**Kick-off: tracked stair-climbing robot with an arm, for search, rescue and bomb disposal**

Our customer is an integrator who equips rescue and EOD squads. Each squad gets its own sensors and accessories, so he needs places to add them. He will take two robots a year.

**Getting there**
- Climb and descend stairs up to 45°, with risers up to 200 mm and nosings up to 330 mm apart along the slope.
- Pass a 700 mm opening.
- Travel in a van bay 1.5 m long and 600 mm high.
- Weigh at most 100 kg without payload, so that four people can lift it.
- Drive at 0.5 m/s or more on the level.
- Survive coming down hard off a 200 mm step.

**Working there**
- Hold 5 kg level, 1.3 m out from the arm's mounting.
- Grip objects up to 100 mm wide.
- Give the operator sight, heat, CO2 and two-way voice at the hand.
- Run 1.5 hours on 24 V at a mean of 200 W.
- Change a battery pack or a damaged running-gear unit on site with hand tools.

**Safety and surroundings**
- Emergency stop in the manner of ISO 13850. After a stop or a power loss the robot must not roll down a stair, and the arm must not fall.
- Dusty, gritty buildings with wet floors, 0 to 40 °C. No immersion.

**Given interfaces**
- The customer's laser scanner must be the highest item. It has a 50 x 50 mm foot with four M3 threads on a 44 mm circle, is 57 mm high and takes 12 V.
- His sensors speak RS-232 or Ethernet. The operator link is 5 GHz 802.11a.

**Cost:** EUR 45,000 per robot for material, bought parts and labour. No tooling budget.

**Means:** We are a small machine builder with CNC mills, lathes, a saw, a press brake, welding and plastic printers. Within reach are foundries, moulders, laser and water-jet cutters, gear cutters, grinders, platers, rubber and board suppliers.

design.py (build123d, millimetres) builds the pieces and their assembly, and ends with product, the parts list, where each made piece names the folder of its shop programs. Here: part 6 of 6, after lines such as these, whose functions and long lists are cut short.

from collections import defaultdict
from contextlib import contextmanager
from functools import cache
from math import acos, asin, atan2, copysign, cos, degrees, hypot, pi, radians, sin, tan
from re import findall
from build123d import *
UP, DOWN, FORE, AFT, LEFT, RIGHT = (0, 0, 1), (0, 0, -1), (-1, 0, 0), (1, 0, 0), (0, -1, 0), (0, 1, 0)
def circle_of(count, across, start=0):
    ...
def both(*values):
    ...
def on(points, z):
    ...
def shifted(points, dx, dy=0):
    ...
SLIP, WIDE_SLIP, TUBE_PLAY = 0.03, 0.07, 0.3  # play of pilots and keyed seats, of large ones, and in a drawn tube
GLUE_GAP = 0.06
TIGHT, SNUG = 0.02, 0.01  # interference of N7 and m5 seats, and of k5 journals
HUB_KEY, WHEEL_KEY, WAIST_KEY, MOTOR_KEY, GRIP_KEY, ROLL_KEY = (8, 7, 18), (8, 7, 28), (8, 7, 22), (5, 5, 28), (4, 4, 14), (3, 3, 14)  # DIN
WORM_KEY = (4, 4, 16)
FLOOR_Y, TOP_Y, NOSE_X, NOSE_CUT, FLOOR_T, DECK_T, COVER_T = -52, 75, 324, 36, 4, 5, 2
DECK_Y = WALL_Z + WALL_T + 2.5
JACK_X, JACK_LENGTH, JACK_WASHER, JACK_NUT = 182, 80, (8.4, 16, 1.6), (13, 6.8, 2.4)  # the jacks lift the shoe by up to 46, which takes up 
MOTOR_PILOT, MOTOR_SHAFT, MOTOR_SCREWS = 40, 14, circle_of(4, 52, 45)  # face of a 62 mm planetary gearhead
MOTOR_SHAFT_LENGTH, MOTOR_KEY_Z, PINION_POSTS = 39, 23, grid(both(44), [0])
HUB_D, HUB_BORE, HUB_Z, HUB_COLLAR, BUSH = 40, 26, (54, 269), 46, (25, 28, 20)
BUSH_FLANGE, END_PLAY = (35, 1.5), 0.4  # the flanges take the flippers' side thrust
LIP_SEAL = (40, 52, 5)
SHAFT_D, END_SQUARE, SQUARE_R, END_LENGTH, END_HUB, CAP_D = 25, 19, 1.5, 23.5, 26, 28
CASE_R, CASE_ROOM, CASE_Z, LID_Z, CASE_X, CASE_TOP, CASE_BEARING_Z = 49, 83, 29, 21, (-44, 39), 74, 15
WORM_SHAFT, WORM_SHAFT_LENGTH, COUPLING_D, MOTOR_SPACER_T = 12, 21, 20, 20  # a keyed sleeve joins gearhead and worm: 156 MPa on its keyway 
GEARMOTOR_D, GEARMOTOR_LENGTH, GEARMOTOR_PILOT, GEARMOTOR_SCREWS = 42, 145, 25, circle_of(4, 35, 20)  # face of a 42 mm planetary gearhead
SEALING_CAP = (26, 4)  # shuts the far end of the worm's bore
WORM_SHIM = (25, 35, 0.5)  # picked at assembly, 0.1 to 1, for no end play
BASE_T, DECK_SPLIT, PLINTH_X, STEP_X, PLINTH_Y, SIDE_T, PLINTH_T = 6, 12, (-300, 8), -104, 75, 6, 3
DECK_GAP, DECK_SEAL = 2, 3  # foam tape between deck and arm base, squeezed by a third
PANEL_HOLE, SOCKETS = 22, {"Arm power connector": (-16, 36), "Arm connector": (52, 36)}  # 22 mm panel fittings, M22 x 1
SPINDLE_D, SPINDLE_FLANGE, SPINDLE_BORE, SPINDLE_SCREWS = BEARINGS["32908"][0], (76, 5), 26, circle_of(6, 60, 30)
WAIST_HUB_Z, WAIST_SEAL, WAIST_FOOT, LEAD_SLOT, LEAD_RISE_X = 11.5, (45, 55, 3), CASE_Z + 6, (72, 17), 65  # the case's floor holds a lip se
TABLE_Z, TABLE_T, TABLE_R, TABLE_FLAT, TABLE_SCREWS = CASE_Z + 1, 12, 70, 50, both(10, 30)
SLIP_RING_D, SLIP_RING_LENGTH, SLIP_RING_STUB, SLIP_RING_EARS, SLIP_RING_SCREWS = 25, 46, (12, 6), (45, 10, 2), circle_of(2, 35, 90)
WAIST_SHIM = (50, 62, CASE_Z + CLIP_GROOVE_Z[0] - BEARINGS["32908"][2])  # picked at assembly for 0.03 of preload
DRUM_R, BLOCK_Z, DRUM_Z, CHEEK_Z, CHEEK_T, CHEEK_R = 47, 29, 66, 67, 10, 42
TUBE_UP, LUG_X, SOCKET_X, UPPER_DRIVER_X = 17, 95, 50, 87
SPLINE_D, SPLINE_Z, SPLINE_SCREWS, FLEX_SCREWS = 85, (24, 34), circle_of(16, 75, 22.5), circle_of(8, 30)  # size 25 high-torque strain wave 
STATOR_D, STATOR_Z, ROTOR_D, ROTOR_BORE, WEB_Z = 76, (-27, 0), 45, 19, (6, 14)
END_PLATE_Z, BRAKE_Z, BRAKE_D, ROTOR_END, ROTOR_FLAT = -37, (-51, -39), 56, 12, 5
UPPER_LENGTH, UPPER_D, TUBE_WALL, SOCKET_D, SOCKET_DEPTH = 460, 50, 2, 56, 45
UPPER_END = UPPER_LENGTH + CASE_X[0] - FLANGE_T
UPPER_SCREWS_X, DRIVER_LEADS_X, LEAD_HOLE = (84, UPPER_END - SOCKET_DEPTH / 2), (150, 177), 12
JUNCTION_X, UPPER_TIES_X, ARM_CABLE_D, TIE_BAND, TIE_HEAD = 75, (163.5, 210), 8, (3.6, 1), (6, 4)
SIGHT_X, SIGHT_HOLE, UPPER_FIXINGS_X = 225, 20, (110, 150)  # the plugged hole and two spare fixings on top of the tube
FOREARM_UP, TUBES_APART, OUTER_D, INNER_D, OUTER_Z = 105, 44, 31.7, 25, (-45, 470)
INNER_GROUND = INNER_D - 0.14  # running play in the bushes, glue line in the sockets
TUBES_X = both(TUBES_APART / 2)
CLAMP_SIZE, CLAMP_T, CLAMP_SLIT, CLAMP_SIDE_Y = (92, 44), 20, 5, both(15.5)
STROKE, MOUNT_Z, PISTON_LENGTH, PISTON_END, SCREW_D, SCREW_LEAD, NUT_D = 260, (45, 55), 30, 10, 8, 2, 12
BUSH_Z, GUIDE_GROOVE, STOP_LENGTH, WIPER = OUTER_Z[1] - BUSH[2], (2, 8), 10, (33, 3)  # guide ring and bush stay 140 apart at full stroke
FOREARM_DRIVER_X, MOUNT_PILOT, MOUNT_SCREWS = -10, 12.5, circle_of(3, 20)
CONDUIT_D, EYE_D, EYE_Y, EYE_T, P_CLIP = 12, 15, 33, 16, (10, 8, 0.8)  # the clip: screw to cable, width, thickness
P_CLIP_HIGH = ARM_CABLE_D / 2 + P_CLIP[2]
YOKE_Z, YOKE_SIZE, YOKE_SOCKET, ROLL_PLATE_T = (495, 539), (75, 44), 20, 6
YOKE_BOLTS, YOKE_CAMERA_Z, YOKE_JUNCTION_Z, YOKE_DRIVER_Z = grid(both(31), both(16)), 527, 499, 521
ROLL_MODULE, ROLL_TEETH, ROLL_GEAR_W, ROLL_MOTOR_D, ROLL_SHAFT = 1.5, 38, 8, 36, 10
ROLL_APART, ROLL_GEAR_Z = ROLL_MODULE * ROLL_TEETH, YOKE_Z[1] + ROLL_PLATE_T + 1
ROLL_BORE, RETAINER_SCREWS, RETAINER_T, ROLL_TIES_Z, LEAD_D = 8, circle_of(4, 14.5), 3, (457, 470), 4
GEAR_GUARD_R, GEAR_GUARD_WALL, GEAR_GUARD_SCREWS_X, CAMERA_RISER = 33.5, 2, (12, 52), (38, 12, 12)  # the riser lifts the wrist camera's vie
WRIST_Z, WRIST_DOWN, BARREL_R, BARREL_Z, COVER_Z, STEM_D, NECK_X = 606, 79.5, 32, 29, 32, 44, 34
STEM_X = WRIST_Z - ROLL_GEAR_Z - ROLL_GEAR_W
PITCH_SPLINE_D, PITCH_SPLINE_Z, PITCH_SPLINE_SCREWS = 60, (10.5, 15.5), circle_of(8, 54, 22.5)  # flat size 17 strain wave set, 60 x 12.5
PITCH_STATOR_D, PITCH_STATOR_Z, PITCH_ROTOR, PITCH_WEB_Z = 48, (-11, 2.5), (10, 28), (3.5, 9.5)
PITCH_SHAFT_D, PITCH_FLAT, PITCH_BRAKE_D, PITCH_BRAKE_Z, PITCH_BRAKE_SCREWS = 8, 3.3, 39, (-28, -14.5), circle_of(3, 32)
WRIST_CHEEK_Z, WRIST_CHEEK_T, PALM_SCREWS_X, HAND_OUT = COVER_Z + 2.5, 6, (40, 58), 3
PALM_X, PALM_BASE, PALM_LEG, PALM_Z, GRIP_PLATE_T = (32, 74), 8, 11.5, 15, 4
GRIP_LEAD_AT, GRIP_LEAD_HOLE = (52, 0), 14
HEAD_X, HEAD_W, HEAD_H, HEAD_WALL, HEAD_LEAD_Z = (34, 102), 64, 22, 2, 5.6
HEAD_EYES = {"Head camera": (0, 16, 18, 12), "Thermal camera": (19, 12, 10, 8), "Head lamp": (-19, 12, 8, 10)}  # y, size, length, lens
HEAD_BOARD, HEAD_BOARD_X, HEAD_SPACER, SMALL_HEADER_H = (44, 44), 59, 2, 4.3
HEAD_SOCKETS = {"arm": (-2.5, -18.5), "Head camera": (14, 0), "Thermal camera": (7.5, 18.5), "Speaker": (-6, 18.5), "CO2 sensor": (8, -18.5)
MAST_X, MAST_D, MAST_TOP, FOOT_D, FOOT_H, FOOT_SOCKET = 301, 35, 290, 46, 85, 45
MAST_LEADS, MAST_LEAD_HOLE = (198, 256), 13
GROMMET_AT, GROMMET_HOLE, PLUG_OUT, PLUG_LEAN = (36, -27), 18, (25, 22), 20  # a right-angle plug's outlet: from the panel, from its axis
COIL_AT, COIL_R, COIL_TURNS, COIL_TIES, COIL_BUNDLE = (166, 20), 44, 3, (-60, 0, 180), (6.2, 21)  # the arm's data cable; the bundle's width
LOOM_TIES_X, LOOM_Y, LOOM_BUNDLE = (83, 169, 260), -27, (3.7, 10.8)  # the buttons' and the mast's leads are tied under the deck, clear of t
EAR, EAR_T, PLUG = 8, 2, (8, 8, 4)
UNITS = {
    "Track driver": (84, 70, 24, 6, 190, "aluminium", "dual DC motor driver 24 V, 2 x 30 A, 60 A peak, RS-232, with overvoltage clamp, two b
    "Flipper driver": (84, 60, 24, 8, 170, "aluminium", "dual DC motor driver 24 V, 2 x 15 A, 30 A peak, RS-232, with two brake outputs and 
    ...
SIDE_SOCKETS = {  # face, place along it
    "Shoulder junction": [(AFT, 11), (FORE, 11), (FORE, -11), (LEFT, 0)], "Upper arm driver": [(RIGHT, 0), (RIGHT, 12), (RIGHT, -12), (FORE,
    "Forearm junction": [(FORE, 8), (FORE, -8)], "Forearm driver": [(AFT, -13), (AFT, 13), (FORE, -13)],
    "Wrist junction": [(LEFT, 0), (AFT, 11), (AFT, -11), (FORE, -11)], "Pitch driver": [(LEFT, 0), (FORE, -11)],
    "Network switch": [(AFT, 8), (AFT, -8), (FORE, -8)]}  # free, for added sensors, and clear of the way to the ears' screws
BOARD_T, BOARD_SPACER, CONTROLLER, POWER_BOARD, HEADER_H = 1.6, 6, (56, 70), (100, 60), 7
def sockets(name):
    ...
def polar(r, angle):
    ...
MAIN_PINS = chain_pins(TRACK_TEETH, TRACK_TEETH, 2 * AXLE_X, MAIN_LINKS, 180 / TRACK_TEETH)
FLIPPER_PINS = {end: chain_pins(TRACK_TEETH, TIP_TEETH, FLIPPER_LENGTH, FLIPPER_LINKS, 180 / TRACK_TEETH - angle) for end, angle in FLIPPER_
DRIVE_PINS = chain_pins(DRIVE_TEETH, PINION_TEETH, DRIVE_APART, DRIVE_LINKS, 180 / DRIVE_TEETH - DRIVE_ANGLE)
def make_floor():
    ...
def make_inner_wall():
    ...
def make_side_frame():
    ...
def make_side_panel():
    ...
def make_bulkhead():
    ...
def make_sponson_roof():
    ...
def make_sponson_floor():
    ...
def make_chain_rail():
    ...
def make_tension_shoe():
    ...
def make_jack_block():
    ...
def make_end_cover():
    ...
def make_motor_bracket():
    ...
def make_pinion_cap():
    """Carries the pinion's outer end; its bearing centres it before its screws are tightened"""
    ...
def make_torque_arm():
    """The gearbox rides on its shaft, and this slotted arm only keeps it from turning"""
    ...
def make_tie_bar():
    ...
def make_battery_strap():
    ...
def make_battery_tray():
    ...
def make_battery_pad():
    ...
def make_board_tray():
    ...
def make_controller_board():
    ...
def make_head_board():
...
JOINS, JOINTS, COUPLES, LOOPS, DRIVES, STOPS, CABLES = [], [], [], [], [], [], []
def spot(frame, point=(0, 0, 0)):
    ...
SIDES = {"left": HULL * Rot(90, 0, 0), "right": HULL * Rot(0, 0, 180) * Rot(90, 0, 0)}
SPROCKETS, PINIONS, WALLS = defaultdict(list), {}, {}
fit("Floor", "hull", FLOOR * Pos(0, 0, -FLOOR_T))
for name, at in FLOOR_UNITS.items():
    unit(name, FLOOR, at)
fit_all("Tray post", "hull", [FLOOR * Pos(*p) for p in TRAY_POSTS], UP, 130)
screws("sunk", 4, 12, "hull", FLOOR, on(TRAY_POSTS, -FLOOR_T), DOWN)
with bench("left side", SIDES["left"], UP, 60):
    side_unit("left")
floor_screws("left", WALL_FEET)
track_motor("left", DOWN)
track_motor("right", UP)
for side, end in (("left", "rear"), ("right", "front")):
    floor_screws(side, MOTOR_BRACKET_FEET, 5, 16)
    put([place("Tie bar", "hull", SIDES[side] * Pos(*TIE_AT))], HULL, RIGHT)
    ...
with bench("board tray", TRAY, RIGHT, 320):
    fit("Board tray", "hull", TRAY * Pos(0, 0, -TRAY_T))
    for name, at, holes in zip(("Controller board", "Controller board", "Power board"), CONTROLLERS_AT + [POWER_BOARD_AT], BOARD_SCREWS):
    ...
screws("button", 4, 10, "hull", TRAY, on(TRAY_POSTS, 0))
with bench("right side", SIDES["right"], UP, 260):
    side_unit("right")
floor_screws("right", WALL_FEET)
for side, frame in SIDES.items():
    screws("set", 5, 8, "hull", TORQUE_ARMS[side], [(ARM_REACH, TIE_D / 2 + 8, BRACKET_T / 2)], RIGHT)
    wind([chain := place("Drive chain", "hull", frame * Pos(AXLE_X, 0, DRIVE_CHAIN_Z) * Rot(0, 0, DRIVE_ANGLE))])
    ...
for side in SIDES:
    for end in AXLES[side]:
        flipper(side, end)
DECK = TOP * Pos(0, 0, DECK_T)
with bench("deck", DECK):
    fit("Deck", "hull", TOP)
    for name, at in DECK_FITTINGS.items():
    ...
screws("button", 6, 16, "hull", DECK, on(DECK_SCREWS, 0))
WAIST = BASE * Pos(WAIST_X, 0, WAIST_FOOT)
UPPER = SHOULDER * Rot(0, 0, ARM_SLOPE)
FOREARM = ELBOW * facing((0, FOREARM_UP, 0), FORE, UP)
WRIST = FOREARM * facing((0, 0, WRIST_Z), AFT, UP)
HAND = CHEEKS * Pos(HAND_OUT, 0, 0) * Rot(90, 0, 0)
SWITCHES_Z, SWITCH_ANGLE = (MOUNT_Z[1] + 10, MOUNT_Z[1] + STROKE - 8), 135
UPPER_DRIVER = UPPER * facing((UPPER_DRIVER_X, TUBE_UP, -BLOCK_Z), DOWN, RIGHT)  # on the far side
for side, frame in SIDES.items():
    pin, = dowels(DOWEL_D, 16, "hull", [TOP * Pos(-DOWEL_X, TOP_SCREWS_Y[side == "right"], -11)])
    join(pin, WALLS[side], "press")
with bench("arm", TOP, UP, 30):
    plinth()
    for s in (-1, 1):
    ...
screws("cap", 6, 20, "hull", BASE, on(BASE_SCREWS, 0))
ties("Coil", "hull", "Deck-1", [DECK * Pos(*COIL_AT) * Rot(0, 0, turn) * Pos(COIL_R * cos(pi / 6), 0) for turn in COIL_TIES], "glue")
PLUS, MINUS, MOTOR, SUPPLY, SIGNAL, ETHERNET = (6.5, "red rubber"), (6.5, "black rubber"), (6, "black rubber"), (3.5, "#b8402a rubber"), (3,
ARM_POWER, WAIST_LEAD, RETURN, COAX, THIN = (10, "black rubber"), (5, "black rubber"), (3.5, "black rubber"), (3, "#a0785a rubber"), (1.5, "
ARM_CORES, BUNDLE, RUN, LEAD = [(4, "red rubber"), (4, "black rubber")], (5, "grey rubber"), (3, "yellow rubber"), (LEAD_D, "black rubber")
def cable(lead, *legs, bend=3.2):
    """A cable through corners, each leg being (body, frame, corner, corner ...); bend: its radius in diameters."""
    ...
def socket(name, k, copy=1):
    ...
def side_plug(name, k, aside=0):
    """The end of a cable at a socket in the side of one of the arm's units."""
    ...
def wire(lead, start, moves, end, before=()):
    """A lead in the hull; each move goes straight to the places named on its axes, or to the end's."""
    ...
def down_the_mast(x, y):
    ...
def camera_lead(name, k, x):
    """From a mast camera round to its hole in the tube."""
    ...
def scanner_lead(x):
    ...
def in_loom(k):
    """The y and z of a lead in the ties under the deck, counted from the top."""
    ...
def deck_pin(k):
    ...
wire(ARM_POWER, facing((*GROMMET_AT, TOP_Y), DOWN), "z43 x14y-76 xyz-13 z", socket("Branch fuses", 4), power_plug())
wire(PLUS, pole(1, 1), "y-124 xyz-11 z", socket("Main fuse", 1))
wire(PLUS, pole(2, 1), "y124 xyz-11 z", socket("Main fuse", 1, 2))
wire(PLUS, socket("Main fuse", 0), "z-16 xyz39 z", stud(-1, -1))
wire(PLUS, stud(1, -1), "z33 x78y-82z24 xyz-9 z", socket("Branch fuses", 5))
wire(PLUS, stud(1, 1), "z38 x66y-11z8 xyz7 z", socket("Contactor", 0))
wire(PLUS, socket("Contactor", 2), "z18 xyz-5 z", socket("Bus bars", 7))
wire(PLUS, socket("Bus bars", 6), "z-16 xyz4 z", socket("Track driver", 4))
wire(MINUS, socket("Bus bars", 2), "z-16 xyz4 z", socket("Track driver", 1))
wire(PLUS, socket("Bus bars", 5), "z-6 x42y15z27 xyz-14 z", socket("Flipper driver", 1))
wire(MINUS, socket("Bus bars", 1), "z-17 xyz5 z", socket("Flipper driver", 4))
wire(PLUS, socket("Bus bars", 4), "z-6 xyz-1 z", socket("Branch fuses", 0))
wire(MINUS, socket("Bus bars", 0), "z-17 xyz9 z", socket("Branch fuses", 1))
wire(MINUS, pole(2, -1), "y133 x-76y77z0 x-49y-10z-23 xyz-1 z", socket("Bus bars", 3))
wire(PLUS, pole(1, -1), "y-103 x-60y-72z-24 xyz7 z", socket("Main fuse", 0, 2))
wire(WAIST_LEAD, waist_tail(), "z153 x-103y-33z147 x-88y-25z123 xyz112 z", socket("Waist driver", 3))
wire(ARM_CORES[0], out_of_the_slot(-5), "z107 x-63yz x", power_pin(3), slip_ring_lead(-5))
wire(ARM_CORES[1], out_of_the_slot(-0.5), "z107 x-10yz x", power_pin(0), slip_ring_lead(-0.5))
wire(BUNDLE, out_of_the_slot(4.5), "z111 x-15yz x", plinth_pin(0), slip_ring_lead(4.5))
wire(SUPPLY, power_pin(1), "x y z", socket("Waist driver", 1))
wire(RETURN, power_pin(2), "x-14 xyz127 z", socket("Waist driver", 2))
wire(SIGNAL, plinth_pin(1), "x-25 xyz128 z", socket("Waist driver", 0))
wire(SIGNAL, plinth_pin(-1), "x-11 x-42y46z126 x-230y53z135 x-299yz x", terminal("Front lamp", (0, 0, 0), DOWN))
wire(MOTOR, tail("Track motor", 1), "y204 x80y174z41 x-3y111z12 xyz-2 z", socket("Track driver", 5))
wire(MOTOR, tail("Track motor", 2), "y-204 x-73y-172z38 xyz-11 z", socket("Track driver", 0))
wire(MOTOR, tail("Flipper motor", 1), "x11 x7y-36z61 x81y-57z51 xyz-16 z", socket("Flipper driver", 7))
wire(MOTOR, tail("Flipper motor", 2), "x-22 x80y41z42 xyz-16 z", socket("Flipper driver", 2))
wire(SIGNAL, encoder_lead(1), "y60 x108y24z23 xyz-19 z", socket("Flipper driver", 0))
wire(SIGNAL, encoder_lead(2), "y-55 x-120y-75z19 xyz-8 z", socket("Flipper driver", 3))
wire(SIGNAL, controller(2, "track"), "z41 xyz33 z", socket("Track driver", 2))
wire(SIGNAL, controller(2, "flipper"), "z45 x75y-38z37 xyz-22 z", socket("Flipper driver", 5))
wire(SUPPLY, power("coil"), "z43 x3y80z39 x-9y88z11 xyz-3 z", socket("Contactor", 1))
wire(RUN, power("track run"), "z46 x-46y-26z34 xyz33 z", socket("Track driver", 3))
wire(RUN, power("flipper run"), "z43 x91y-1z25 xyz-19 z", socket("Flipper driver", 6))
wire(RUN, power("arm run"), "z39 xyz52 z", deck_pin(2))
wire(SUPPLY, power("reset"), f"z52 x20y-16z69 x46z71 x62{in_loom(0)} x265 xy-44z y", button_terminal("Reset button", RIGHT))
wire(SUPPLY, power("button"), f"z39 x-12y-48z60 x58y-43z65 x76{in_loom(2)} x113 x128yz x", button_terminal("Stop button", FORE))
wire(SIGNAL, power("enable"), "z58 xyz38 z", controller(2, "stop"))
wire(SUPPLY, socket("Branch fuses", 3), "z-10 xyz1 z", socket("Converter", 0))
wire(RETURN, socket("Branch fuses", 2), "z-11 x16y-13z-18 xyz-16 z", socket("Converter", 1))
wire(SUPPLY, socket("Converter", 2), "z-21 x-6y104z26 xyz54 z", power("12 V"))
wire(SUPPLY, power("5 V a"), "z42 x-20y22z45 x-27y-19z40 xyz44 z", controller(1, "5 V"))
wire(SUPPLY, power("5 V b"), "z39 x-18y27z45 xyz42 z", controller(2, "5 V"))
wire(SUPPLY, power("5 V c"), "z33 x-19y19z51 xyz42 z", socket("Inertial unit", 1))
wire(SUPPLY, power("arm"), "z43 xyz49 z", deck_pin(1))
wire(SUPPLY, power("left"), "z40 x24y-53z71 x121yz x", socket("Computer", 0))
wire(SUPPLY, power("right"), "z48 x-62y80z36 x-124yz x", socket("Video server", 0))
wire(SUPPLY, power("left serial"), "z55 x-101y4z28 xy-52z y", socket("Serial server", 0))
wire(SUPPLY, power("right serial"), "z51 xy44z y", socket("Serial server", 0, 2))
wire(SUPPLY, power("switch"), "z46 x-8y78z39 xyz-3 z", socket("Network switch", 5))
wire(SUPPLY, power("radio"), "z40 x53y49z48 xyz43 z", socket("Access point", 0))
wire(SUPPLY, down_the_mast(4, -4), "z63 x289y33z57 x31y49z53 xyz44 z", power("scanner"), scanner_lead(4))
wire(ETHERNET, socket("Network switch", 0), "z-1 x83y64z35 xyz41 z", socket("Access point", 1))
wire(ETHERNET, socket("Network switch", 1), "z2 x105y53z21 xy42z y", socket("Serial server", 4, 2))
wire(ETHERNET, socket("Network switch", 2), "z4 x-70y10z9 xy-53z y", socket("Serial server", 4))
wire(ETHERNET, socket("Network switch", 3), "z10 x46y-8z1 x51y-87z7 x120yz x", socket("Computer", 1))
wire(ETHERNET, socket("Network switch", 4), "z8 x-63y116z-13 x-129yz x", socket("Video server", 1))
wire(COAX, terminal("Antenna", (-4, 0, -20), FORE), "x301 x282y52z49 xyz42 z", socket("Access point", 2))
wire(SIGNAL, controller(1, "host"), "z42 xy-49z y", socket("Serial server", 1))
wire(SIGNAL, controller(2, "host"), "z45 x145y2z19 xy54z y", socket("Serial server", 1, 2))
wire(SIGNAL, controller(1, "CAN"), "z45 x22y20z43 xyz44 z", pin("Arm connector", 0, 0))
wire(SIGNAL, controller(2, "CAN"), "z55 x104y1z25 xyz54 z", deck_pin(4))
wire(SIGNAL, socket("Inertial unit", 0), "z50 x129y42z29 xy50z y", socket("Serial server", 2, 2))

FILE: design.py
wire(SIGNAL, down_the_mast(-1, -4), f"z64 x296y{LOOM_Y}z60 x270{in_loom(2)} x156 z22 x151y32z10 xy54z y", socket("Serial server", 3, 2), scanner_lead(-1))
wire(SIGNAL, down_the_mast(-1, 4), f"z62 x291y{LOOM_Y}z64 x272{in_loom(1)} x66 x70z7 x-83yz x", socket("Video server", 2), camera_lead("Front camera", 1, -1))
wire(SIGNAL, down_the_mast(3, 4), "z63 x298y31z64 x64y44z63 x10y62z61 x-126yz x", socket("Video server", 3), camera_lead("Rear camera", 0, 3))
wire(SIGNAL, socket("Video server", 4), "x-103 xyz52 z", deck_pin(0))
wire(SIGNAL, socket("Video server", 5), "x-27 xyz50 z", deck_pin(5))
wire(SIGNAL, socket("Video server", 6), "x-54 x62y72z39 xyz50 z", deck_pin(3))

# The arm's data cable lies coiled on the deck
coil = [(COIL_AT[0] + x, COIL_AT[1] + y, 4 + 1.1 * k) for k, (x, y) in enumerate(circle_of(6, 2 * COIL_R, -90) * COIL_TURNS)]
cable((6, "#c8c8c4 rubber"), ("hull", PLACES["Arm connector"][1], (0, -PLUG_OUT[1], PLUG_OUT[0]), (0, -PLUG_OUT[1] - 24, PLUG_OUT[0])),
      ("hull", DECK, (92, -8, 4), *coil[:-3]), ("hull", PLACES["Arm connector"][0], (0, -PLUG_OUT[1] - 30, PLUG_OUT[0]), (0, -PLUG_OUT[1], PLUG_OUT[0])), bend=4)

# Slip ring to shoulder junction; the loose loop over the turntable winds onto the drum in the shoulder's half turn, and is listed with the turret
TABLE_TOP, RING_TOP, DRIVER_Z = TABLE_Z + TABLE_T, SLIP_RING_TOP - BASE_T - WAIST_FOOT, -BLOCK_Z - UNITS["Upper arm driver"][2] / 2
LUG_Y, INLET_X, SIGNAL_X = TUBE_UP - BLOCK_Z - UNITS["Shoulder junction"][2] / 2, *(JUNCTION_X - along for _, along in SIDE_SOCKETS["Shoulder junction"][1:3])
cable((9, "black rubber"), ("turret", WAIST, (0, 0, RING_TOP), (0, 0, TABLE_TOP + 5.5), (52, 0, TABLE_TOP + 5.5), (124, 24, TABLE_TOP + 20), (124, -54, TABLE_TOP + 22)),
      ("upper arm", UPPER, (INLET_X, LUG_Y, 54)), side_plug("Shoulder junction", 0))
for lead, aside in zip(ARM_CORES, both(2)):
    cable(lead, side_plug("Shoulder junction", 1, -aside), ("upper arm", UPPER, (INLET_X + aside, LUG_Y, DRIVER_Z)), side_plug("Upper arm driver", 3, aside))
cable(SIGNAL, side_plug("Shoulder junction", 2), ("upper arm", UPPER, (SIGNAL_X, LUG_Y, DRIVER_Z), (140, LUG_Y, DRIVER_Z), (140, TUBE_UP - 12, DRIVER_Z)), side_plug("Upper arm driver", 2))
cable((4, "orange rubber"), side_plug("Upper arm driver", 0), ("upper arm", UPPER, (DRIVER_LEADS_X[0], TUBE_UP, DRIVER_Z), (DRIVER_LEADS_X[0], TUBE_UP, MOTOR_LEAD_Z), (30, TUBE_UP, MOTOR_LEAD_Z)))
cable(LEAD, ("upper arm", UPPER, (BRAKE_D / 2, 0, BRAKE_LEAD_Z), (56, 0, BRAKE_LEAD_Z)),
      ("upper arm", UPPER_DRIVER, (0, 0, 33), *[(*sockets("Upper arm driver")[0], z) for z in (33, UNITS["Upper arm driver"][2] + PLUG[2])]))
cable(MOTOR, side_plug("Upper arm driver", 1), ("upper arm", UPPER, (148, TUBE_UP + 12, DRIVER_Z), (DRIVER_LEADS_X[1], TUBE_UP, -45), (DRIVER_LEADS_X[1], TUBE_UP, 2),
                                                (205, TUBE_UP + 11, 2), (UPPER_END - MOTOR_SPACER_T - GEARMOTOR_LENGTH, TUBE_UP + 11, 2)))

# Tied under the upper tube, loose round the elbow's axis, clipped on the forearm, and along the trough to the forearm junction
DRIVER_Y, UNDER_TUBE = CLAMP_SIZE[1] / 2 + UNITS["Forearm driver"][2] / 2, TUBE_UP - (UPPER_D + ARM_CABLE_D) / 2
CLIPPED, LANE_Y, PLUG_Y = (P_CLIP[0] - FOREARM_DRIVER_X, CLAMP_SIZE[1] / 2 + P_CLIP_HIGH), TROUGH_FLOOR + ARM_CABLE_D / 2, TROUGH_FLOOR + UNITS["Forearm junction"][2] / 2
cable((ARM_CABLE_D, "#77787a rubber"), side_plug("Shoulder junction", 3),
      ("upper arm", UPPER, (104, LUG_Y, 0), (124, UNDER_TUBE, 0), (226, UNDER_TUBE, 0), (256, UNDER_TUBE + 3, 34), (350, 66, 62), (396, 66, 66)),
      ("forearm", FOREARM, (66, -FOREARM_UP + 30, 30), (66, -FOREARM_UP + 30, -52), (66, -20, -70), (30, CLIPPED[1], -70), (*CLIPPED, -42), (*CLIPPED, 68),
       (-44, CLIPPED[1], 76), (FIXED_RUN_X, LANE_Y, 84), (FIXED_RUN_X, LANE_Y, 322), (FIXED_RUN_X, PLUG_Y, 337)), side_plug("Forearm junction", 1))
cable((5, "black rubber"), ("forearm", PLACES["Forearm junction"][0], *[(*sockets("Forearm junction")[0], z) for z in (UNITS["Forearm junction"][2] + PLUG[2], 44)]),
      ("forearm", FOREARM, (FIXED_RUN_X, TROUGH_FLOOR + 44, 326), (FIXED_RUN_X, LANE_Y + 7, 326), (FIXED_RUN_X, LANE_Y + 7, 98), (-56, 22, 90), (-23, 44, 84), (-23, DRIVER_Y, 52)), side_plug("Forearm driver", 0))
cable((3, "black rubber"), side_plug("Forearm driver", 2), ("forearm", FOREARM, (TUBES_X[0] - 1, DRIVER_Y, -58), (TUBES_X[0], 0, -58), (TUBES_X[0], 0, MOUNT_Z[0] - GEARMOTORS["Slide motor"][3])))
SWITCH_AT = shifted([polar(OUTER_D / 2 + 2.5, radians(SWITCH_ANGLE))], TUBES_X[1])[0]
cable((2, "black rubber"), side_plug("Forearm driver", 1, 1.5), ("forearm", FOREARM, (5, DRIVER_Y, 40), (*SWITCH_AT, 50), (*SWITCH_AT, SWITCHES_Z[0] - 10)))
cable((2, "black rubber"), side_plug("Forearm driver", 1, -1.5), ("forearm", FOREARM, (1, DRIVER_Y, 44), (1, 16, 58), (1, 16, 80), (*SWITCH_AT, 100), (*SWITCH_AT, SWITCHES_Z[1] - 10)))

# The arch over the forearm is a corrugated conduit: its lower run lies in the trough, its upper run slides through the eye, and its bend rolls half the stroke
CONDUIT_Y, JUNCTION_Y = TROUGH_FLOOR + CONDUIT_D / 2, YOKE_SIZE[1] / 2 + UNITS["Wrist junction"][2] / 2
cable((CONDUIT_D, "black plastic"), side_plug("Forearm junction", 0),
      ("forearm", FOREARM, (CONDUIT_X, PLUG_Y, 325), (CONDUIT_X, CONDUIT_Y, 300), (CONDUIT_X, CONDUIT_Y, 125), (-20, 68, 120), (-12, 74, 215), (TUBES_X[0], EYE_Y, 350), (TUBES_X[0], EYE_Y, 410)),
      ("slide", FOREARM, (0, JUNCTION_Y, 468)), side_plug("Wrist junction", 0))

# From the wrist junction to roll motor, wrist camera and pitch driver, and from there through the hollow roll gear into the barrel
FRONT_PLUG_Z, REAR_PLUG_Z = (YOKE_JUNCTION_Z + along for _, along in SIDE_SOCKETS["Wrist junction"][1:3])
ON_MOTOR, ROLL_TAIL, UNDER_YOKE = (GEARMOTORS["Roll motor"][2] + LEAD_D) / 2, YOKE_Z[1] - GEARMOTORS["Roll motor"][3], -(YOKE_SIZE[1] + UNITS["Pitch driver"][2]) / 2
cable(LEAD, side_plug("Wrist junction", 3), ("slide", FOREARM, (24, JUNCTION_Y, REAR_PLUG_Z), (ROLL_APART, ON_MOTOR, REAR_PLUG_Z), (ROLL_APART, ON_MOTOR, ROLL_TAIL + 11),
                                             (ROLL_APART, 32, ROLL_TAIL - 19), (ROLL_APART, 0, ROLL_TAIL - 15), (ROLL_APART, 0, ROLL_TAIL)), bend=3)
CAMERA_PLUG_Z, PLUG_TOP = YOKE_JUNCTION_Z + sockets("Wrist junction")[0][1], YOKE_SIZE[1] / 2 + UNITS["Wrist junction"][2] + PLUG[2]
CAMERA_TOP = PLUG_TOP + CAMERA_RISER[2]
cable((2, "black rubber"), ("slide", FOREARM, (0, PLUG_TOP, CAMERA_PLUG_Z), (0, CAMERA_TOP + 8, CAMERA_PLUG_Z), (0, CAMERA_TOP + 8, YOKE_CAMERA_Z), (0, CAMERA_TOP, YOKE_CAMERA_Z)))
cable(LEAD, side_plug("Wrist junction", 2), ("slide", FOREARM, (-43, JUNCTION_Y, REAR_PLUG_Z), (-43, UNDER_YOKE, FRONT_PLUG_Z)), side_plug("Pitch driver", 1))
for d, x, z, end in ((LEAD_D, 1.4, -6.6, PITCH_STATOR_D), (2.5, -2.1, -12.4, PITCH_BRAKE_D)):  # the motor's lead, and that of brake and encoder
    cable((d, "black rubber"), ("slide", FOREARM, (x, UNDER_YOKE, YOKE_DRIVER_Z - UNITS["Pitch driver"][1] / 2 - PLUG[2]), (x, UNDER_YOKE, 482), (x, 0, 482), (x, 0, YOKE_Z[0] + 5)),
          ("wrist", WRIST, (-STEM_X + 1, 0, x), (-BARREL_R - 5, 0, z), (-end / 2, 0, z)))

# The hand's two leads hang in one spiral-wrapped loop beside the wrist, with slack for the roll, and come in over the pitch axis to the idler cheek's clip
CLIP_Y = -WRIST_CHEEK_Z - WRIST_CHEEK_T - P_CLIP_HIGH
HAND_LEADS = {2: [(28, CLIP_Y, 2), (HEAD_LEAD_X, CLIP_Y, JOURNAL_END + HEAD_LEAD_Z), (HEAD_LEAD_X, 1 - HEAD_BOARD[1] / 2, JOURNAL_END + HEAD_LEAD_Z)],
              -2: [(28, CLIP_Y, -2), (GRIP_LEAD_AT[0], CLIP_Y, -32), (*GRIP_LEAD_AT, -32), (*GRIP_LEAD_AT, 1 - PALM_Z)]}  # search head and gripper, by their place across the pair
for aside, corners in HAND_LEADS.items():
    cable(LEAD, side_plug("Wrist junction", 1, aside), ("slide", FOREARM, *[(x - aside, y, z + aside) for x, y, z in ((-70, JUNCTION_Y, FRONT_PLUG_Z), (-70, -62, 520), (-70, -62, 560))]),
          ("hand", HAND, (-34, -70 - aside, -24), (-34, CLIP_Y - 8 - aside, aside), (0, CLIP_Y, aside), *corners))
HEAD = HAND * Pos(0, 0, JOURNAL_END)
EYES_BACK = {name: HEAD_X[1] - HEAD_WALL - length for name, (_, _, length, _) in HEAD_EYES.items()}
HEAD_LEADS = {"Head camera": (13, [(EYES_BACK["Head camera"], 0)]), "Thermal camera": (13, [(EYES_BACK["Thermal camera"], 18.5)]), "Head lamp": (13, [(84, -18.5), (EYES_BACK["Head lamp"], -18.5)]),
              "CO2 sensor": (13, [(66.5, -8), (HEAD_MODULES["CO2 sensor"][0][1], -8)]), "Speaker": (17, [(66, 20.5), (66, HEAD_MODULES["Speaker"][1][1])])}  # height, corners
for name, (high, corners) in HEAD_LEADS.items():
    plug = shifted([HEAD_SOCKETS[name]], HEAD_BOARD_X)
    cable(THIN, ("hand", HEAD, *on(plug, HEAD_SPACER + BOARD_T + SMALL_HEADER_H), *on(plug + corners, high)))


def copies(name, piece):
    return [at * piece for at in PLACES[name]]


if __name__ == "__main__":
    assembly = Compound(children=[
        *copies("Floor", make_floor()),  # Floor
        *copies("Track driver", make_unit("Track driver")),  # Track driver
        *copies("Flipper driver", make_unit("Flipper driver")),  # Flipper driver
        *copies("Bus bars", make_unit("Bus bars")),  # Bus bars
        *copies("Contactor", make_unit("Contactor")),  # Contactor
        *copies("Converter", make_unit("Converter")),  # Converter
        *copies("Inner wall", make_inner_wall()),  # Inner wall
        *copies("Bearing housing", make_bearing_housing()),  # Bearing housing
        *copies("Hub seal", make_ring(LIP_SEAL[0] - 0.6, LIP_SEAL[1] + 0.3, LIP_SEAL[2])),  # Hub seal
        *copies("Sealing cap", make_turned([-SEALING_CAP[1], SEALING_CAP[0] + 0.3, 0], [-SEALING_CAP[1], SEALING_CAP[0] - 3, -1.5, 0, 0])),  # Sealing cap
        *copies("Bulkhead", make_bulkhead()),  # Bulkhead
        *copies("Computer", make_unit("Computer")),  # Computer
        *copies("Serial server", make_unit("Serial server")),  # Serial server
        *copies("Hollow hub", make_hollow_hub()),  # Hollow hub
        *copies("Hub bush", make_turned([-BUSH_FLANGE[1], BUSH_FLANGE[0], 0, BUSH[1] + 2 * TIGHT, BUSH[2]], [-BUSH_FLANGE[1], BUSH[0], BUSH[2]])),  # Hub bush
        *copies("Track sprocket", make_track_sprocket()),  # Track sprocket
        *copies("Inner hub spacer", make_inner_hub_spacer()),  # Inner hub spacer
        *copies("Outer hub spacer", make_outer_hub_spacer()),  # Outer hub spacer
        *copies("Drive sprocket", make_drive_sprocket()),  # Drive sprocket
        *copies("Side frame", make_side_frame()),  # Side frame
        *copies("Sponson floor", make_sponson_floor()),  # Sponson floor
        *copies("Chain rail", make_chain_rail()),  # Chain rail
        *copies("Battery tray", make_battery_tray()),  # Battery tray
        *copies("Battery pad", make_battery_pad()),  # Battery pad
        *copies("Battery", make_battery()),  # Battery
        *copies("Battery strap", make_battery_strap()),  # Battery strap
        *copies("Battery plug", make_battery_plug()),  # Battery plug
        *copies("Thumb screw", make_turned([-12, 4, 0, 16, 3.5])),  # Thumb screw
        *copies("Main fuse", make_unit("Main fuse")),  # Main fuse
        *copies("Branch fuses", make_unit("Branch fuses")),  # Branch fuses
        *copies("Sponson roof", make_sponson_roof()),  # Sponson roof
        *copies("Tension shoe", make_tension_shoe()),  # Tension shoe
        *copies("Jack block", make_jack_block()),  # Jack block
        *copies("Jack washer", make_ring(*JACK_WASHER)),  # Jack washer
        *copies("Jack nut", make_nut(8, *JACK_NUT)),  # Jack nut
        *copies("Edge guard", make_edge_guard()),  # Edge guard
        *copies("Motor bracket", make_motor_bracket()),  # Motor bracket
        *copies("Track motor", make_gearmotor("Track motor")),  # Track motor
        *copies("Track motor shaft", make_motor_shaft(MOTOR_SHAFT, MOTOR_SHAFT_LENGTH, key=MOTOR_KEY, key_at=MOTOR_KEY_Z)),  # Track motor shaft
        *copies("Drive pinion", make_drive_pinion()),  # Drive pinion
        *copies("Pinion cap", make_pinion_cap()),  # Pinion cap
        *copies("Gear case", make_gear_case()),  # Gear case
        *copies("Cross shaft", make_cross_shaft()),  # Cross shaft
        *copies("Case lid", make_case_lid()),  # Case lid
        *copies("Worm wheel", make_worm_wheel(SHAFT_D, WHEEL_KEY, CASE_BEARING_Z)),  # Worm wheel
        *copies("Flipper wheel", make_flipper_wheel()),  # Flipper wheel
        *copies("Clutch cone", make_clutch_cone()),  # Clutch cone
        *copies("Clutch spring", make_clutch_spring()),  # Clutch spring
        *copies("Worm", make_worm()),  # Worm
        *copies("Worm shim", make_ring(*WORM_SHIM)),  # Worm shim
        *copies("Thrust ring", make_thrust_ring()),  # Thrust ring
        *copies("Motor flange", make_motor_flange()),  # Motor flange
        *copies("Motor spacer", make_motor_spacer()),  # Motor spacer
        *copies("Worm coupling", make_worm_coupling()),  # Worm coupling
        *copies("Worm motor", make_gearmotor("Worm motor")),  # Worm motor
        *copies("Worm motor shaft", make_motor_shaft(WORM_SHAFT, WORM_SHAFT_LENGTH, key=WORM_KEY, key_at=COUPLING_SET_Z)),  # Worm motor shaft
        *copies("Flipper motor", make_gearmotor("Flipper motor")),  # Flipper motor
        *copies("Flipper motor shaft", make_motor_shaft(WORM_SHAFT, WORM_SHAFT_LENGTH, key=WORM_KEY, key_at=COUPLING_SET_Z)),  # Flipper motor shaft
        *copies("Torque arm", make_torque_arm()),  # Torque arm
        *copies("Flipper encoder", make_ring_encoder("Flipper encoder")),  # Flipper encoder
        *copies("Flipper encoder ring", make_encoder_ring("Flipper encoder", SHAFT_D)),  # Flipper encoder ring
        *copies("Tie bar", make_tie_bar()),  # Tie bar
        *copies("Video server", make_unit("Video server")),  # Video server
        *copies("Network switch", make_unit("Network switch")),  # Network switch
        *copies("Drive chain", make_chain(DRIVE_PINS)),  # Drive chain
        *copies("Main chain", make_chain(MAIN_PINS, [1])),  # Main chain
        *copies("Main channel", make_main_channel()),  # Main channel
        *copies("Main cleat", make_main_cleat()),  # Main cleat
        *copies("Main cleat nut", make_cleat_nut("Main")),  # Main cleat nut
        *copies("Side panel", make_side_panel()),  # Side panel
        *copies("End cover", make_end_cover()),  # End cover
        *copies("Tray post", make_post()),  # Tray post
        *copies("Board tray", make_board_tray()),  # Board tray
        *copies("Board spacer", make_ring(3.2, 6, BOARD_SPACER)),  # Board spacer
        *copies("Controller board", make_controller_board()),  # Controller board
        *copies("Power board", make_power_board()),  # Power board
        *copies("Inertial unit", make_unit("Inertial unit")),  # Inertial unit
        *copies("Inner flipper plate", make_inner_flipper_plate()),  # Inner flipper plate
        *copies("Root collar", make_root_collar()),  # Root collar
        *copies("Spacer block", make_spacer_block()),  # Spacer block

        *copies("Flipper guide", make_flipper_guide()),  # Flipper guide
        *copies("Inner tension block", make_inner_tension_block()),  # Inner tension block
        *copies("Tip sprocket", make_tip_sprocket()),  # Tip sprocket
        *copies("Tip axle", make_tip_axle()),  # Tip axle
        *copies("Tip spacer", make_tip_spacer()),  # Tip spacer
        *copies("Tip ring", make_ring(TIP_RING[0] + 0.1, *TIP_RING[1:])),  # Tip ring
        *copies("Rear flipper chain", make_chain(FLIPPER_PINS["rear"], [1, -1])),  # Rear flipper chain
        *copies("Flipper channel", make_flipper_channel()),  # Flipper channel
        *copies("Flipper cleat", make_flipper_cleat()),  # Flipper cleat
        *copies("Flipper cleat nut", make_cleat_nut("Flipper")),  # Flipper cleat nut
        *copies("Outer flipper plate", make_outer_flipper_plate()),  # Outer flipper plate
        *copies("Root hub", make_root_hub()),  # Root hub
        *copies("Tension block", make_tension_block()),  # Tension block
        *copies("End cap", make_end_cap()),  # End cap
        *copies("Front flipper chain", make_chain(FLIPPER_PINS["front"], [1, -1])),  # Front flipper chain
        *copies("Deck", make_deck()),  # Deck
        *copies("Deck seal", make_box((-DECK_SEAL, 0), both(DECK_Y - 2), (0, DECK_T))),  # Deck seal
        *copies("Stop button", make_fitting("Stop button")),  # Stop button
        *copies("Reset button", make_fitting("Reset button")),  # Reset button
        *copies("Panel nut", make_nut(PANEL_HOLE, 26, PANEL_NUT_T)),  # Panel nut
        *copies("Isolator", make_fitting("Isolator")),  # Isolator
        *copies("Antenna", make_fitting("Antenna")),  # Antenna
        *copies("Arm connector", make_fitting("Arm connector")),  # Arm connector
        *copies("Arm power connector", make_fitting("Arm power connector")),  # Arm power connector
        *copies("Grommet", make_turned([-2, GROMMET_HOLE + 2, 0, GROMMET_HOLE, DECK_T, GROMMET_HOLE + 6, DECK_T + 2], [-2, 10.5, DECK_T + 2])),  # Grommet
        *copies("Mast foot", make_mast_foot()),  # Mast foot
        *copies("Mast tube", make_mast_tube()),  # Mast tube
        *copies("Mast collar", make_mast_collar()),  # Mast collar
        *copies("Rear camera", make_unit("Rear camera")),  # Rear camera
        *copies("Front camera", make_unit("Front camera")),  # Front camera
        *copies("Mast grommet", make_tube_grommet(MAST_D, MAST_LEAD_HOLE)),  # Mast grommet
        *copies("Mast cap", make_mast_cap()),  # Mast cap
        *copies("Laser scanner", make_scanner()),  # Laser scanner
        *copies("Arm base", make_arm_base()),  # Arm base
        *copies("Waist spindle", make_waist_spindle()),  # Waist spindle
        *copies("Waist case", make_waist_case()),  # Waist case
        *copies("Waist lid", make_waist_lid()),  # Waist lid
        *copies("Waist wheel", make_worm_wheel(SPINDLE_D, WAIST_KEY, WAIST_HUB_Z)),  # Waist wheel
        *copies("Waist seal", make_ring(*WAIST_SEAL)),  # Waist seal
        *copies("Waist shim", make_ring(*WAIST_SHIM)),  # Waist shim
        *copies("Spindle circlip", make_circlip()),  # Spindle circlip
        *copies("Slip ring rotor", make_slip_ring_rotor()),  # Slip ring rotor
        *copies("Slip ring", make_slip_ring()),  # Slip ring
        *copies("Slip ring bush", make_ring(SLIP_RING_STUB[0] - 0.3, SPINDLE_BORE + 0.4, SLIP_RING_STUB[1] - 1)),  # Slip ring bush
        *copies("Waist driver", make_unit("Waist driver")),  # Waist driver
        *copies("Plinth side", make_plinth_side()),  # Plinth side
        *copies("Plinth top", make_plinth_top()),  # Plinth top
        *copies("Plinth front", make_plinth_front()),  # Plinth front
        *copies("Front lamp", make_unit("Front lamp")),  # Front lamp
        *copies("Plinth riser", make_plinth_riser()),  # Plinth riser
        *copies("Plinth back", make_plinth_back()),  # Plinth back
        *copies("Finned cover", make_finned_cover()),  # Finned cover
        *copies("Side fins", make_side_fins()),  # Side fins
        *copies("Access point", make_unit("Access point")),  # Access point
        *copies("Turntable", make_turntable()),  # Turntable
        *copies("Turret cheek", make_turret_cheek()),  # Turret cheek
        *copies("Shoulder block", make_shoulder_block()),  # Shoulder block
        *copies("Rotor shaft", make_rotor_shaft()),  # Rotor shaft
        *copies("Shoulder stator", make_turned([STATOR_Z[0], STATOR_D - GLUE_GAP, STATOR_Z[1]], [STATOR_Z[0], ROTOR_D + 1, STATOR_Z[1]])),  # Shoulder stator
        *copies("Shoulder rotor", make_turned([STATOR_Z[0] + 2, ROTOR_D, STATOR_Z[1] - 2], [STATOR_Z[0] + 2, ROTOR_BORE, STATOR_Z[1] - 2])),  # Shoulder rotor
        *copies("Motor end plate", make_motor_end_plate()),  # Motor end plate
        *copies("Shoulder brake", make_brake()),  # Shoulder brake
        *copies("Brake hub", make_flatted_hub([BRAKE_Z[0] + 1, 22, BRAKE_Z[1]])),  # Brake hub
        *copies("Encoder magnet", make_ring(0, 6, 2)),  # Encoder magnet
        *copies("Shoulder encoder", make_encoder()),  # Shoulder encoder
        *copies("Brake cup", make_brake_cup()),  # Brake cup
        *copies("Circular spline", make_circular_spline(SPLINE_D, 63.5, SPLINE_Z, SPLINE_SCREWS, 4)),  # Circular spline
        *copies("Flexspline", make_flexspline()),  # Flexspline
        *copies("Friction shim", make_friction_shim()),  # Friction shim
        *copies("Wave generator", make_flatted_hub([FLAT_STARTS[1], 24, SPLINE_Z[0], 60.4, SPLINE_Z[1]])),  # Wave generator
        *copies("Gear cup", make_gear_cup()),  # Gear cup
        *copies("Trunnion", make_trunnion()),  # Trunnion
        *copies("Idler trunnion", make_idler_trunnion()),  # Idler trunnion
        *copies("Upper tube", make_upper_tube()),  # Upper tube
        *copies("Upper arm driver", make_unit("Upper arm driver")),  # Upper arm driver
        *copies("Shoulder junction", make_unit("Shoulder junction")),  # Shoulder junction
        *copies("Arm cable tie", make_cable_tie(UPPER_D, ARM_CABLE_D)),  # Arm cable tie
        *copies("Coil cable tie", make_coil_tie()),  # Coil cable tie
        *copies("Loom cable tie", make_coil_tie(LOOM_BUNDLE)),  # Loom cable tie
        *copies("Sight plug", make_tube_grommet(UPPER_D, SIGHT_HOLE, blind=True)),  # Sight plug
        *copies("Upper arm grommet", make_tube_grommet(UPPER_D, LEAD_HOLE)),  # Upper arm grommet
        *copies("Elbow shaft", make_elbow_shaft()),  # Elbow shaft
        *copies("Elbow socket", make_elbow_socket()),  # Elbow socket
        *copies("Elbow flange", make_elbow_flange()),  # Elbow flange
        *copies("Elbow spacer", make_elbow_spacer()),  # Elbow spacer
        *copies("Elbow cheek", make_elbow_cheek()),  # Elbow cheek
        *copies("Tube clamp", make_tube_clamp()),  # Tube clamp
        *copies("Outer tube", make_outer_tube()),  # Outer tube
        *copies("Forearm rest", make_forearm_rest()),  # Forearm rest
        *copies("Slide motor", make_gearmotor("Slide motor")),  # Slide motor
        *copies("Slide motor shaft", make_motor_shaft(SCREW_D, STROKE + 35)),  # Slide motor shaft
        *copies("Lead nut", make_ring(SCREW_D + 0.2, NUT_D, 20)),  # Lead nut
        *copies("Slide mount", make_slide_mount()),  # Slide mount
        *copies("Slide piston", make_slide_piston()),  # Slide piston
        *copies("Inner tube", make_inner_tube()),  # Inner tube
        *copies("Slide stop", make_slide_stop()),  # Slide stop
        *copies("Guide ring", make_ring(INNER_D, OUTER_BORE - TUBE_PLAY, GUIDE_GROOVE[1] - GUIDE_GROOVE[0] - 0.2)),  # Guide ring
        *copies("Slide bush", make_turned([-BUSH_FLANGE[1], BUSH_FLANGE[0], 0, BUSH[1], BUSH[2]], [-BUSH_FLANGE[1], INNER_D, BUSH[2]])),  # Slide bush
        *copies("Slide wiper", make_ring(INNER_GROUND - 0.3, *WIPER)),  # Slide wiper
        *copies("Tube plug", make_turned([-3, OUTER_D, 0, OUTER_BORE + 0.4, 8], [-3, 4, 0, OUTER_BORE - 3, 8])),  # Tube plug
        *copies("Piston magnet", make_ring(0, NUT_D, PISTON_END)),  # Piston magnet
        *copies("Forearm driver", make_unit("Forearm driver")),  # Forearm driver
        *copies("Forearm junction", make_unit("Forearm junction")),  # Forearm junction
        *copies("Junction nut", make_nut(3, 5.5, 2.4, 1.6)),  # Junction nut
        *copies("Cable trough", make_cable_trough()),  # Cable trough
        *copies("Cable clip", make_p_clip()),  # Cable clip
        *copies("Limit switch", make_limit_switch()),  # Limit switch
        *copies("Wrist housing", make_wrist_housing()),  # Wrist housing
        *copies("Pitch shaft", make_pitch_shaft()),  # Pitch shaft
        *copies("Pitch stator", make_turned([PITCH_STATOR_Z[0], PITCH_STATOR_D - GLUE_GAP, PITCH_STATOR_Z[1]], [PITCH_STATOR_Z[0], PITCH_ROTOR[1] + 1, PITCH_STATOR_Z[1]])),  # Pitch stator
        *copies("Pitch rotor", make_turned([PITCH_STATOR_Z[0] + 2, PITCH_ROTOR[1], PITCH_STATOR_Z[1] - 2], [PITCH_STATOR_Z[0] + 2, PITCH_ROTOR[0], PITCH_STATOR_Z[1] - 2])),  # Pitch rotor
        *copies("Pitch brake", make_pitch_brake()),  # Pitch brake
        *copies("Pitch brake hub", make_flatted_hub([PITCH_BRAKE_Z[0] + 2, 16.5, PITCH_FLATS[0][1]], PITCH_SHAFT_D, PITCH_FLAT)),  # Pitch brake hub
        *copies("Pitch encoder", make_ring_encoder("Pitch encoder")),  # Pitch encoder
        *copies("Pitch encoder ring", make_encoder_ring("Pitch encoder", PITCH_SHAFT_D)),  # Pitch encoder ring
        *copies("Brake cover", make_brake_cover()),  # Brake cover
        *copies("Pitch spline", make_circular_spline(PITCH_SPLINE_D, 43.8, PITCH_SPLINE_Z, PITCH_SPLINE_SCREWS, 3)),  # Pitch spline
        *copies("Pitch flexspline", make_pitch_flexspline()),  # Pitch flexspline
        *copies("Pitch wave generator", make_flatted_hub([PITCH_SPLINE_Z[0], 41.4, PITCH_SPLINE_Z[1]], PITCH_SHAFT_D, PITCH_FLAT)),  # Pitch wave generator
        *copies("Gear cover", make_gear_cover()),  # Gear cover
        *copies("Pitch hub", make_pitch_hub()),  # Pitch hub
        *copies("Pitch driver", make_unit("Pitch driver")),  # Pitch driver
        *copies("Roll gear", make_roll_gear()),  # Roll gear
        *copies("Roll plate", make_roll_plate()),  # Roll plate
        *copies("Roll motor", make_gearmotor("Roll motor")),  # Roll motor
        *copies("Motor cable tie", make_cable_tie(GEARMOTORS["Roll motor"][2], LEAD_D)),  # Motor cable tie
        *copies("Roll motor shaft", make_motor_shaft(ROLL_SHAFT, PINION_END - YOKE_Z[1], key=ROLL_KEY, key_at=ROLL_KEY_Z)),  # Roll motor shaft
        *copies("Roll pinion", make_roll_pinion()),  # Roll pinion
        *copies("Roll retainer", make_roll_retainer()),  # Roll retainer
        *copies("Upper gear guard", make_upper_gear_guard()),  # Upper gear guard
        *copies("Lower gear guard", make_lower_gear_guard()),  # Lower gear guard
        *copies("Camera riser", make_camera_riser()),  # Camera riser
        *copies("Cable bush", make_cable_bush()),  # Cable bush
        *copies("Wrist yoke", make_wrist_yoke()),  # Wrist yoke
        *copies("Wrist camera", make_unit("Wrist camera")),  # Wrist camera
        *copies("Wrist junction", make_unit("Wrist junction")),  # Wrist junction
        *copies("Palm", make_palm()),  # Palm
        *copies("Gripper servo", make_gripper_servo()),  # Gripper servo
        *copies("Gripper servo shaft", make_motor_shaft(GRIP_SHAFT, 17, flat=8)),  # Gripper servo shaft
        *copies("Gripper worm", make_gripper_worm()),  # Gripper worm
        *copies("Thrust bearing shaft washer", make_thrust_race(housing=False)),  # Thrust bearing shaft washer
        *copies("Thrust bearing housing washer", make_thrust_race(housing=True)),  # Thrust bearing housing washer
        *copies("Nose block", make_nose_block()),  # Nose block
        *copies("Jaw", make_jaw()),  # Jaw
        *copies("Jaw pad", make_jaw_pad()),  # Jaw pad
        *copies("Finger link", make_finger_link()),  # Finger link
        *copies("Gripper wheel", make_gripper_wheel()),  # Gripper wheel
        *copies("Gripper arbor", make_gripper_arbor()),  # Gripper arbor
        *copies("Finger crank", make_finger_crank()),  # Finger crank
        *copies("Gripper plate", make_gripper_plate()),  # Gripper plate
        *copies("Search head", make_search_head()),  # Search head
        *copies("Head board", make_head_board()),  # Head board
        *copies("Head spacer", make_ring(3.2, 6, HEAD_SPACER)),  # Head spacer
        *copies("Head camera", make_head_eye("Head camera")),  # Head camera
        *copies("Thermal camera", make_head_eye("Thermal camera")),  # Thermal camera
        *copies("Head lamp", make_head_eye("Head lamp")),  # Head lamp
        *copies("CO2 sensor", make_head_module("CO2 sensor")),  # CO2 sensor
        *copies("Speaker", make_head_module("Speaker")),  # Speaker
        *copies("Drive cheek", make_drive_cheek()),  # Drive cheek
        *copies("Idler cheek", make_idler_cheek()),  # Idler cheek
        *copies("Bearing 32908 inner ring", make_taper_race(outer=False)),  # Bearing 32908 inner ring
        *copies("Bearing 32908 outer ring", make_taper_race(outer=True)),  # Bearing 32908 outer ring
        *copies("Bearing 6002 inner ring", make_race("6002", outer=False)),  # Bearing 6002 inner ring
        *copies("Bearing 6002 outer ring", make_race("6002", outer=True)),  # Bearing 6002 outer ring
        *copies("Bearing 6005 inner ring", make_race("6005", outer=False)),  # Bearing 6005 inner ring
        *copies("Bearing 6005 outer ring", make_race("6005", outer=True)),  # Bearing 6005 outer ring
        *copies("Bearing 6802 inner ring", make_race("6802", outer=False)),  # Bearing 6802 inner ring
        *copies("Bearing 6802 outer ring", make_race("6802", outer=True)),  # Bearing 6802 outer ring
        *copies("Bearing 6805 inner ring", make_race("6805", outer=False)),  # Bearing 6805 inner ring
        *copies("Bearing 6805 outer ring", make_race("6805", outer=True)),  # Bearing 6805 outer ring
        *copies("Bearing 6806 inner ring", make_race("6806", outer=False)),  # Bearing 6806 inner ring
        *copies("Bearing 6806 outer ring", make_race("6806", outer=True)),  # Bearing 6806 outer ring
        *copies("Bearing 6808 inner ring", make_race("6808", outer=False)),  # Bearing 6808 inner ring
        *copies("Bearing 6808 outer ring", make_race("6808", outer=True)),  # Bearing 6808 outer ring
        *copies("Bearing 6811 inner ring", make_race("6811", outer=False)),  # Bearing 6811 inner ring
        *copies("Bearing 6811 outer ring", make_race("6811", outer=True)),  # Bearing 6811 outer ring
        *copies("Bearing 685 inner ring", make_race("685", outer=False)),  # Bearing 685 inner ring
        *copies("Bearing 685 outer ring", make_race("685", outer=True)),  # Bearing 685 outer ring
        *copies("Bearing 688 inner ring", make_race("688", outer=False)),  # Bearing 688 inner ring
        *copies("Bearing 688 outer ring", make_race("688", outer=True)),  # Bearing 688 outer ring
        *copies("Bearing 6902 inner ring", make_race("6902", outer=False)),  # Bearing 6902 inner ring
        *copies("Bearing 6902 outer ring", make_race("6902", outer=True)),  # Bearing 6902 outer ring
        *copies("Bearing 6908 inner ring", make_race("6908", outer=False)),  # Bearing 6908 inner ring
        *copies("Bearing 6908 outer ring", make_race("6908", outer=True)),  # Bearing 6908 outer ring
        *copies("Bearing 7202 inner ring", make_angular_race(outer=False)),  # Bearing 7202 inner ring
        *copies("Bearing 7202 outer ring", make_angular_race(outer=True)),  # Bearing 7202 outer ring
        *copies("Bearing RB2008 inner ring", make_race("RB2008", outer=False)),  # Bearing RB2008 inner ring
        *copies("Bearing RB2008 outer ring", make_race("RB2008", outer=True)),  # Bearing RB2008 outer ring
        *copies("Dowel 5x20", make_dowel(5, 20)),  # Dowel 5x20
        *copies("Dowel 5x28", make_dowel(5, 28)),  # Dowel 5x28
        *copies("Dowel 5x40", make_dowel(5, 40)),  # Dowel 5x40
        *copies("Dowel 6x16", make_dowel(6, 16)),  # Dowel 6x16
        *copies("Dowel 6x20", make_dowel(6, 20)),  # Dowel 6x20
        *copies("Key 3x3x14", make_key(ROLL_KEY)),  # Key 3x3x14
        *copies("Key 4x4x14", make_key(GRIP_KEY)),  # Key 4x4x14
        *copies("Key 4x4x16", make_key(WORM_KEY)),  # Key 4x4x16
        *copies("Key 5x5x28", make_key(MOTOR_KEY)),  # Key 5x5x28
        *copies("Key 8x7x18", make_key(HUB_KEY)),  # Key 8x7x18
        *copies("Key 8x7x22", make_key(WAIST_KEY)),  # Key 8x7x22
        *copies("Key 8x7x28", make_key(WHEEL_KEY)),  # Key 8x7x28
        *copies("Button screw M3x6 with thread lock", make_screw("button", 3, 6)),  # Button screw M3x6 with thread lock
        *copies("Button screw M3x8 with thread lock", make_screw("button", 3, 8)),  # Button screw M3x8 with thread lock
        *copies("Button screw M3x10 with thread lock", make_screw("button", 3, 10)),  # Button screw M3x10 with thread lock
        *copies("Button screw M3x20 with thread lock", make_screw("button", 3, 20)),  # Button screw M3x20 with thread lock
        *copies("Button screw M3x30 with thread lock", make_screw("button", 3, 30)),  # Button screw M3x30 with thread lock
        *copies("Button screw M4x6 with thread lock", make_screw("button", 4, 6)),  # Button screw M4x6 with thread lock
        *copies("Button screw M4x8 with thread lock", make_screw("button", 4, 8)),  # Button screw M4x8 with thread lock
        *copies("Button screw M4x8", make_screw("button", 4, 8)),  # Button screw M4x8
        *copies("Button screw M4x10 with thread lock", make_screw("button", 4, 10)),  # Button screw M4x10 with thread lock
        *copies("Button screw M4x12 with thread lock", make_screw("button", 4, 12)),  # Button screw M4x12 with thread lock
        *copies("Button screw M5x8 with thread lock", make_screw("button", 5, 8)),  # Button screw M5x8 with thread lock
        *copies("Button screw M5x12 with thread lock", make_screw("button", 5, 12)),  # Button screw M5x12 with thread lock
        *copies("Button screw M5x16 with thread lock", make_screw("button", 5, 16)),  # Button screw M5x16 with thread lock
        *copies("Button screw M6x16 with thread lock", make_screw("button", 6, 16)),  # Button screw M6x16 with thread lock
        *copies("Button screw M6x40 with thread lock", make_screw("button", 6, 40)),  # Button screw M6x40 with thread lock
        *copies("Cap screw M3x10 with thread lock", make_screw("cap", 3, 10)),  # Cap screw M3x10 with thread lock
        *copies("Cap screw M3x35 with thread lock", make_screw("cap", 3, 35)),  # Cap screw M3x35 with thread lock
        *copies("Cap screw M4x8 with thread lock", make_screw("cap", 4, 8)),  # Cap screw M4x8 with thread lock
        *copies("Cap screw M4x12 with thread lock", make_screw("cap", 4, 12)),  # Cap screw M4x12 with thread lock
        *copies("Cap screw M4x16 with thread lock", make_screw("cap", 4, 16)),  # Cap screw M4x16 with thread lock
        *copies("Cap screw M4x20 with thread lock", make_screw("cap", 4, 20)),  # Cap screw M4x20 with thread lock
        *copies("Cap screw M4x40 with thread lock", make_screw("cap", 4, 40)),  # Cap screw M4x40 with thread lock

        *copies("Cap screw M4x50 with thread lock", make_screw("cap", 4, 50)),  # Cap screw M4x50 with thread lock
        *copies("Cap screw M5x30 with thread lock", make_screw("cap", 5, 30)),  # Cap screw M5x30 with thread lock
        *copies("Cap screw M5x90 with thread lock", make_screw("cap", 5, 90)),  # Cap screw M5x90 with thread lock
        *copies("Cap screw M6x20 with thread lock", make_screw("cap", 6, 20)),  # Cap screw M6x20 with thread lock
        *copies("Cap screw M6x25 with thread lock", make_screw("cap", 6, 25)),  # Cap screw M6x25 with thread lock
        *copies("Cap screw M6x30 with thread lock", make_screw("cap", 6, 30)),  # Cap screw M6x30 with thread lock
        *copies("Countersunk screw M3x6 with thread lock", make_screw("sunk", 3, 6)),  # Countersunk screw M3x6 with thread lock
        *copies("Countersunk screw M3x8 with thread lock", make_screw("sunk", 3, 8)),  # Countersunk screw M3x8 with thread lock
        *copies("Countersunk screw M3x10 with thread lock", make_screw("sunk", 3, 10)),  # Countersunk screw M3x10 with thread lock
        *copies("Countersunk screw M3x12 with thread lock", make_screw("sunk", 3, 12)),  # Countersunk screw M3x12 with thread lock
        *copies("Countersunk screw M3x16 with thread lock", make_screw("sunk", 3, 16)),  # Countersunk screw M3x16 with thread lock
        *copies("Countersunk screw M3x20 with thread lock", make_screw("sunk", 3, 20)),  # Countersunk screw M3x20 with thread lock
        *copies("Countersunk screw M4x12 with thread lock", make_screw("sunk", 4, 12)),  # Countersunk screw M4x12 with thread lock
        *copies("Countersunk screw M4x16 with thread lock", make_screw("sunk", 4, 16)),  # Countersunk screw M4x16 with thread lock
        *copies("Countersunk screw M4x40 with thread lock", make_screw("sunk", 4, 40)),  # Countersunk screw M4x40 with thread lock
        *copies("Countersunk screw M4x45 with thread lock", make_screw("sunk", 4, 45)),  # Countersunk screw M4x45 with thread lock
        *copies("Countersunk screw M5x12 with thread lock", make_screw("sunk", 5, 12)),  # Countersunk screw M5x12 with thread lock
        *copies("Countersunk screw M5x16 with thread lock", make_screw("sunk", 5, 16)),  # Countersunk screw M5x16 with thread lock
        *copies("Countersunk screw M5x20 with thread lock", make_screw("sunk", 5, 20)),  # Countersunk screw M5x20 with thread lock
        *copies("Countersunk screw M6x16 with thread lock", make_screw("sunk", 6, 16)),  # Countersunk screw M6x16 with thread lock
        *copies("Countersunk screw M6x20 with thread lock", make_screw("sunk", 6, 20)),  # Countersunk screw M6x20 with thread lock
        *copies("Set screw M3x4 with thread lock", make_screw("set", 3, 4)),  # Set screw M3x4 with thread lock
        *copies("Set screw M4x4 with thread lock", make_screw("set", 4, 4)),  # Set screw M4x4 with thread lock
        *copies("Set screw M4x5 with thread lock", make_screw("set", 4, 5)),  # Set screw M4x5 with thread lock
        *copies("Set screw M4x6 with thread lock", make_screw("set", 4, 6)),  # Set screw M4x6 with thread lock
        *copies("Set screw M4x12 with thread lock", make_screw("set", 4, 12)),  # Set screw M4x12 with thread lock
        *copies("Set screw M5x6 with thread lock", make_screw("set", 5, 6)),  # Set screw M5x6 with thread lock
        *copies("Set screw M5x8 with thread lock", make_screw("set", 5, 8)),  # Set screw M5x8 with thread lock
        *copies("Tension screw M5x16 with thread lock", make_screw("hex", 5, 16)),  # Tension screw M5x16 with thread lock
        *copies("Tension screw M8x80 with thread lock", make_screw("hex", 8, 80)),  # Tension screw M8x80 with thread lock
    ])

    product = {
        "name": "tracked stair-climbing rescue and EOD robot",
        "yearly": 2,
        "pieces": PIECES,
        "bodies": BODIES,
        "joins": JOINS,
        "joints": JOINTS,
        "stops": STOPS,
        "loops": LOOPS,
        "couples": COUPLES,
        "drives": DRIVES,
        "tools": [{"on": "Jaw-1", "at": spot(HAND, (165, -1, 0)), "payload_kg": 5}],
        "rolls": {"along": FORE, "wheels": [[side + " track", SPROCKETS[side + " track"][0]] for side in SIDES]},  # these sprockets roll on their chains, whose cleats lie on the floor
        "cables": CABLES,
        "order": STEPS[0],
        "tolerances": TOLERANCES,
        "show": [
            {"move": {"roll": 300, "front flippers": 35, "rear flippers": 40}, "seconds": 1.5},
            {"move": {"shoulder": 100, "elbow": -75, "wrist pitch": -60}, "seconds": 1.5},
            {"move": {"waist": 30, "slide": 220, "grip": 80, "wrist roll": 90}, "seconds": 1.5},
            {"move": {"grip": 20}, "seconds": 0.7},
            {"move": {"waist": -20, "slide": 0, "wrist roll": 0}, "seconds": 1.3}],
        "spec": {"size": [1250, 600, 530], "grams": 77000, "volts": 24, "watts": 200, "run_hours": 1.5, "use": "vehicle"},
    }
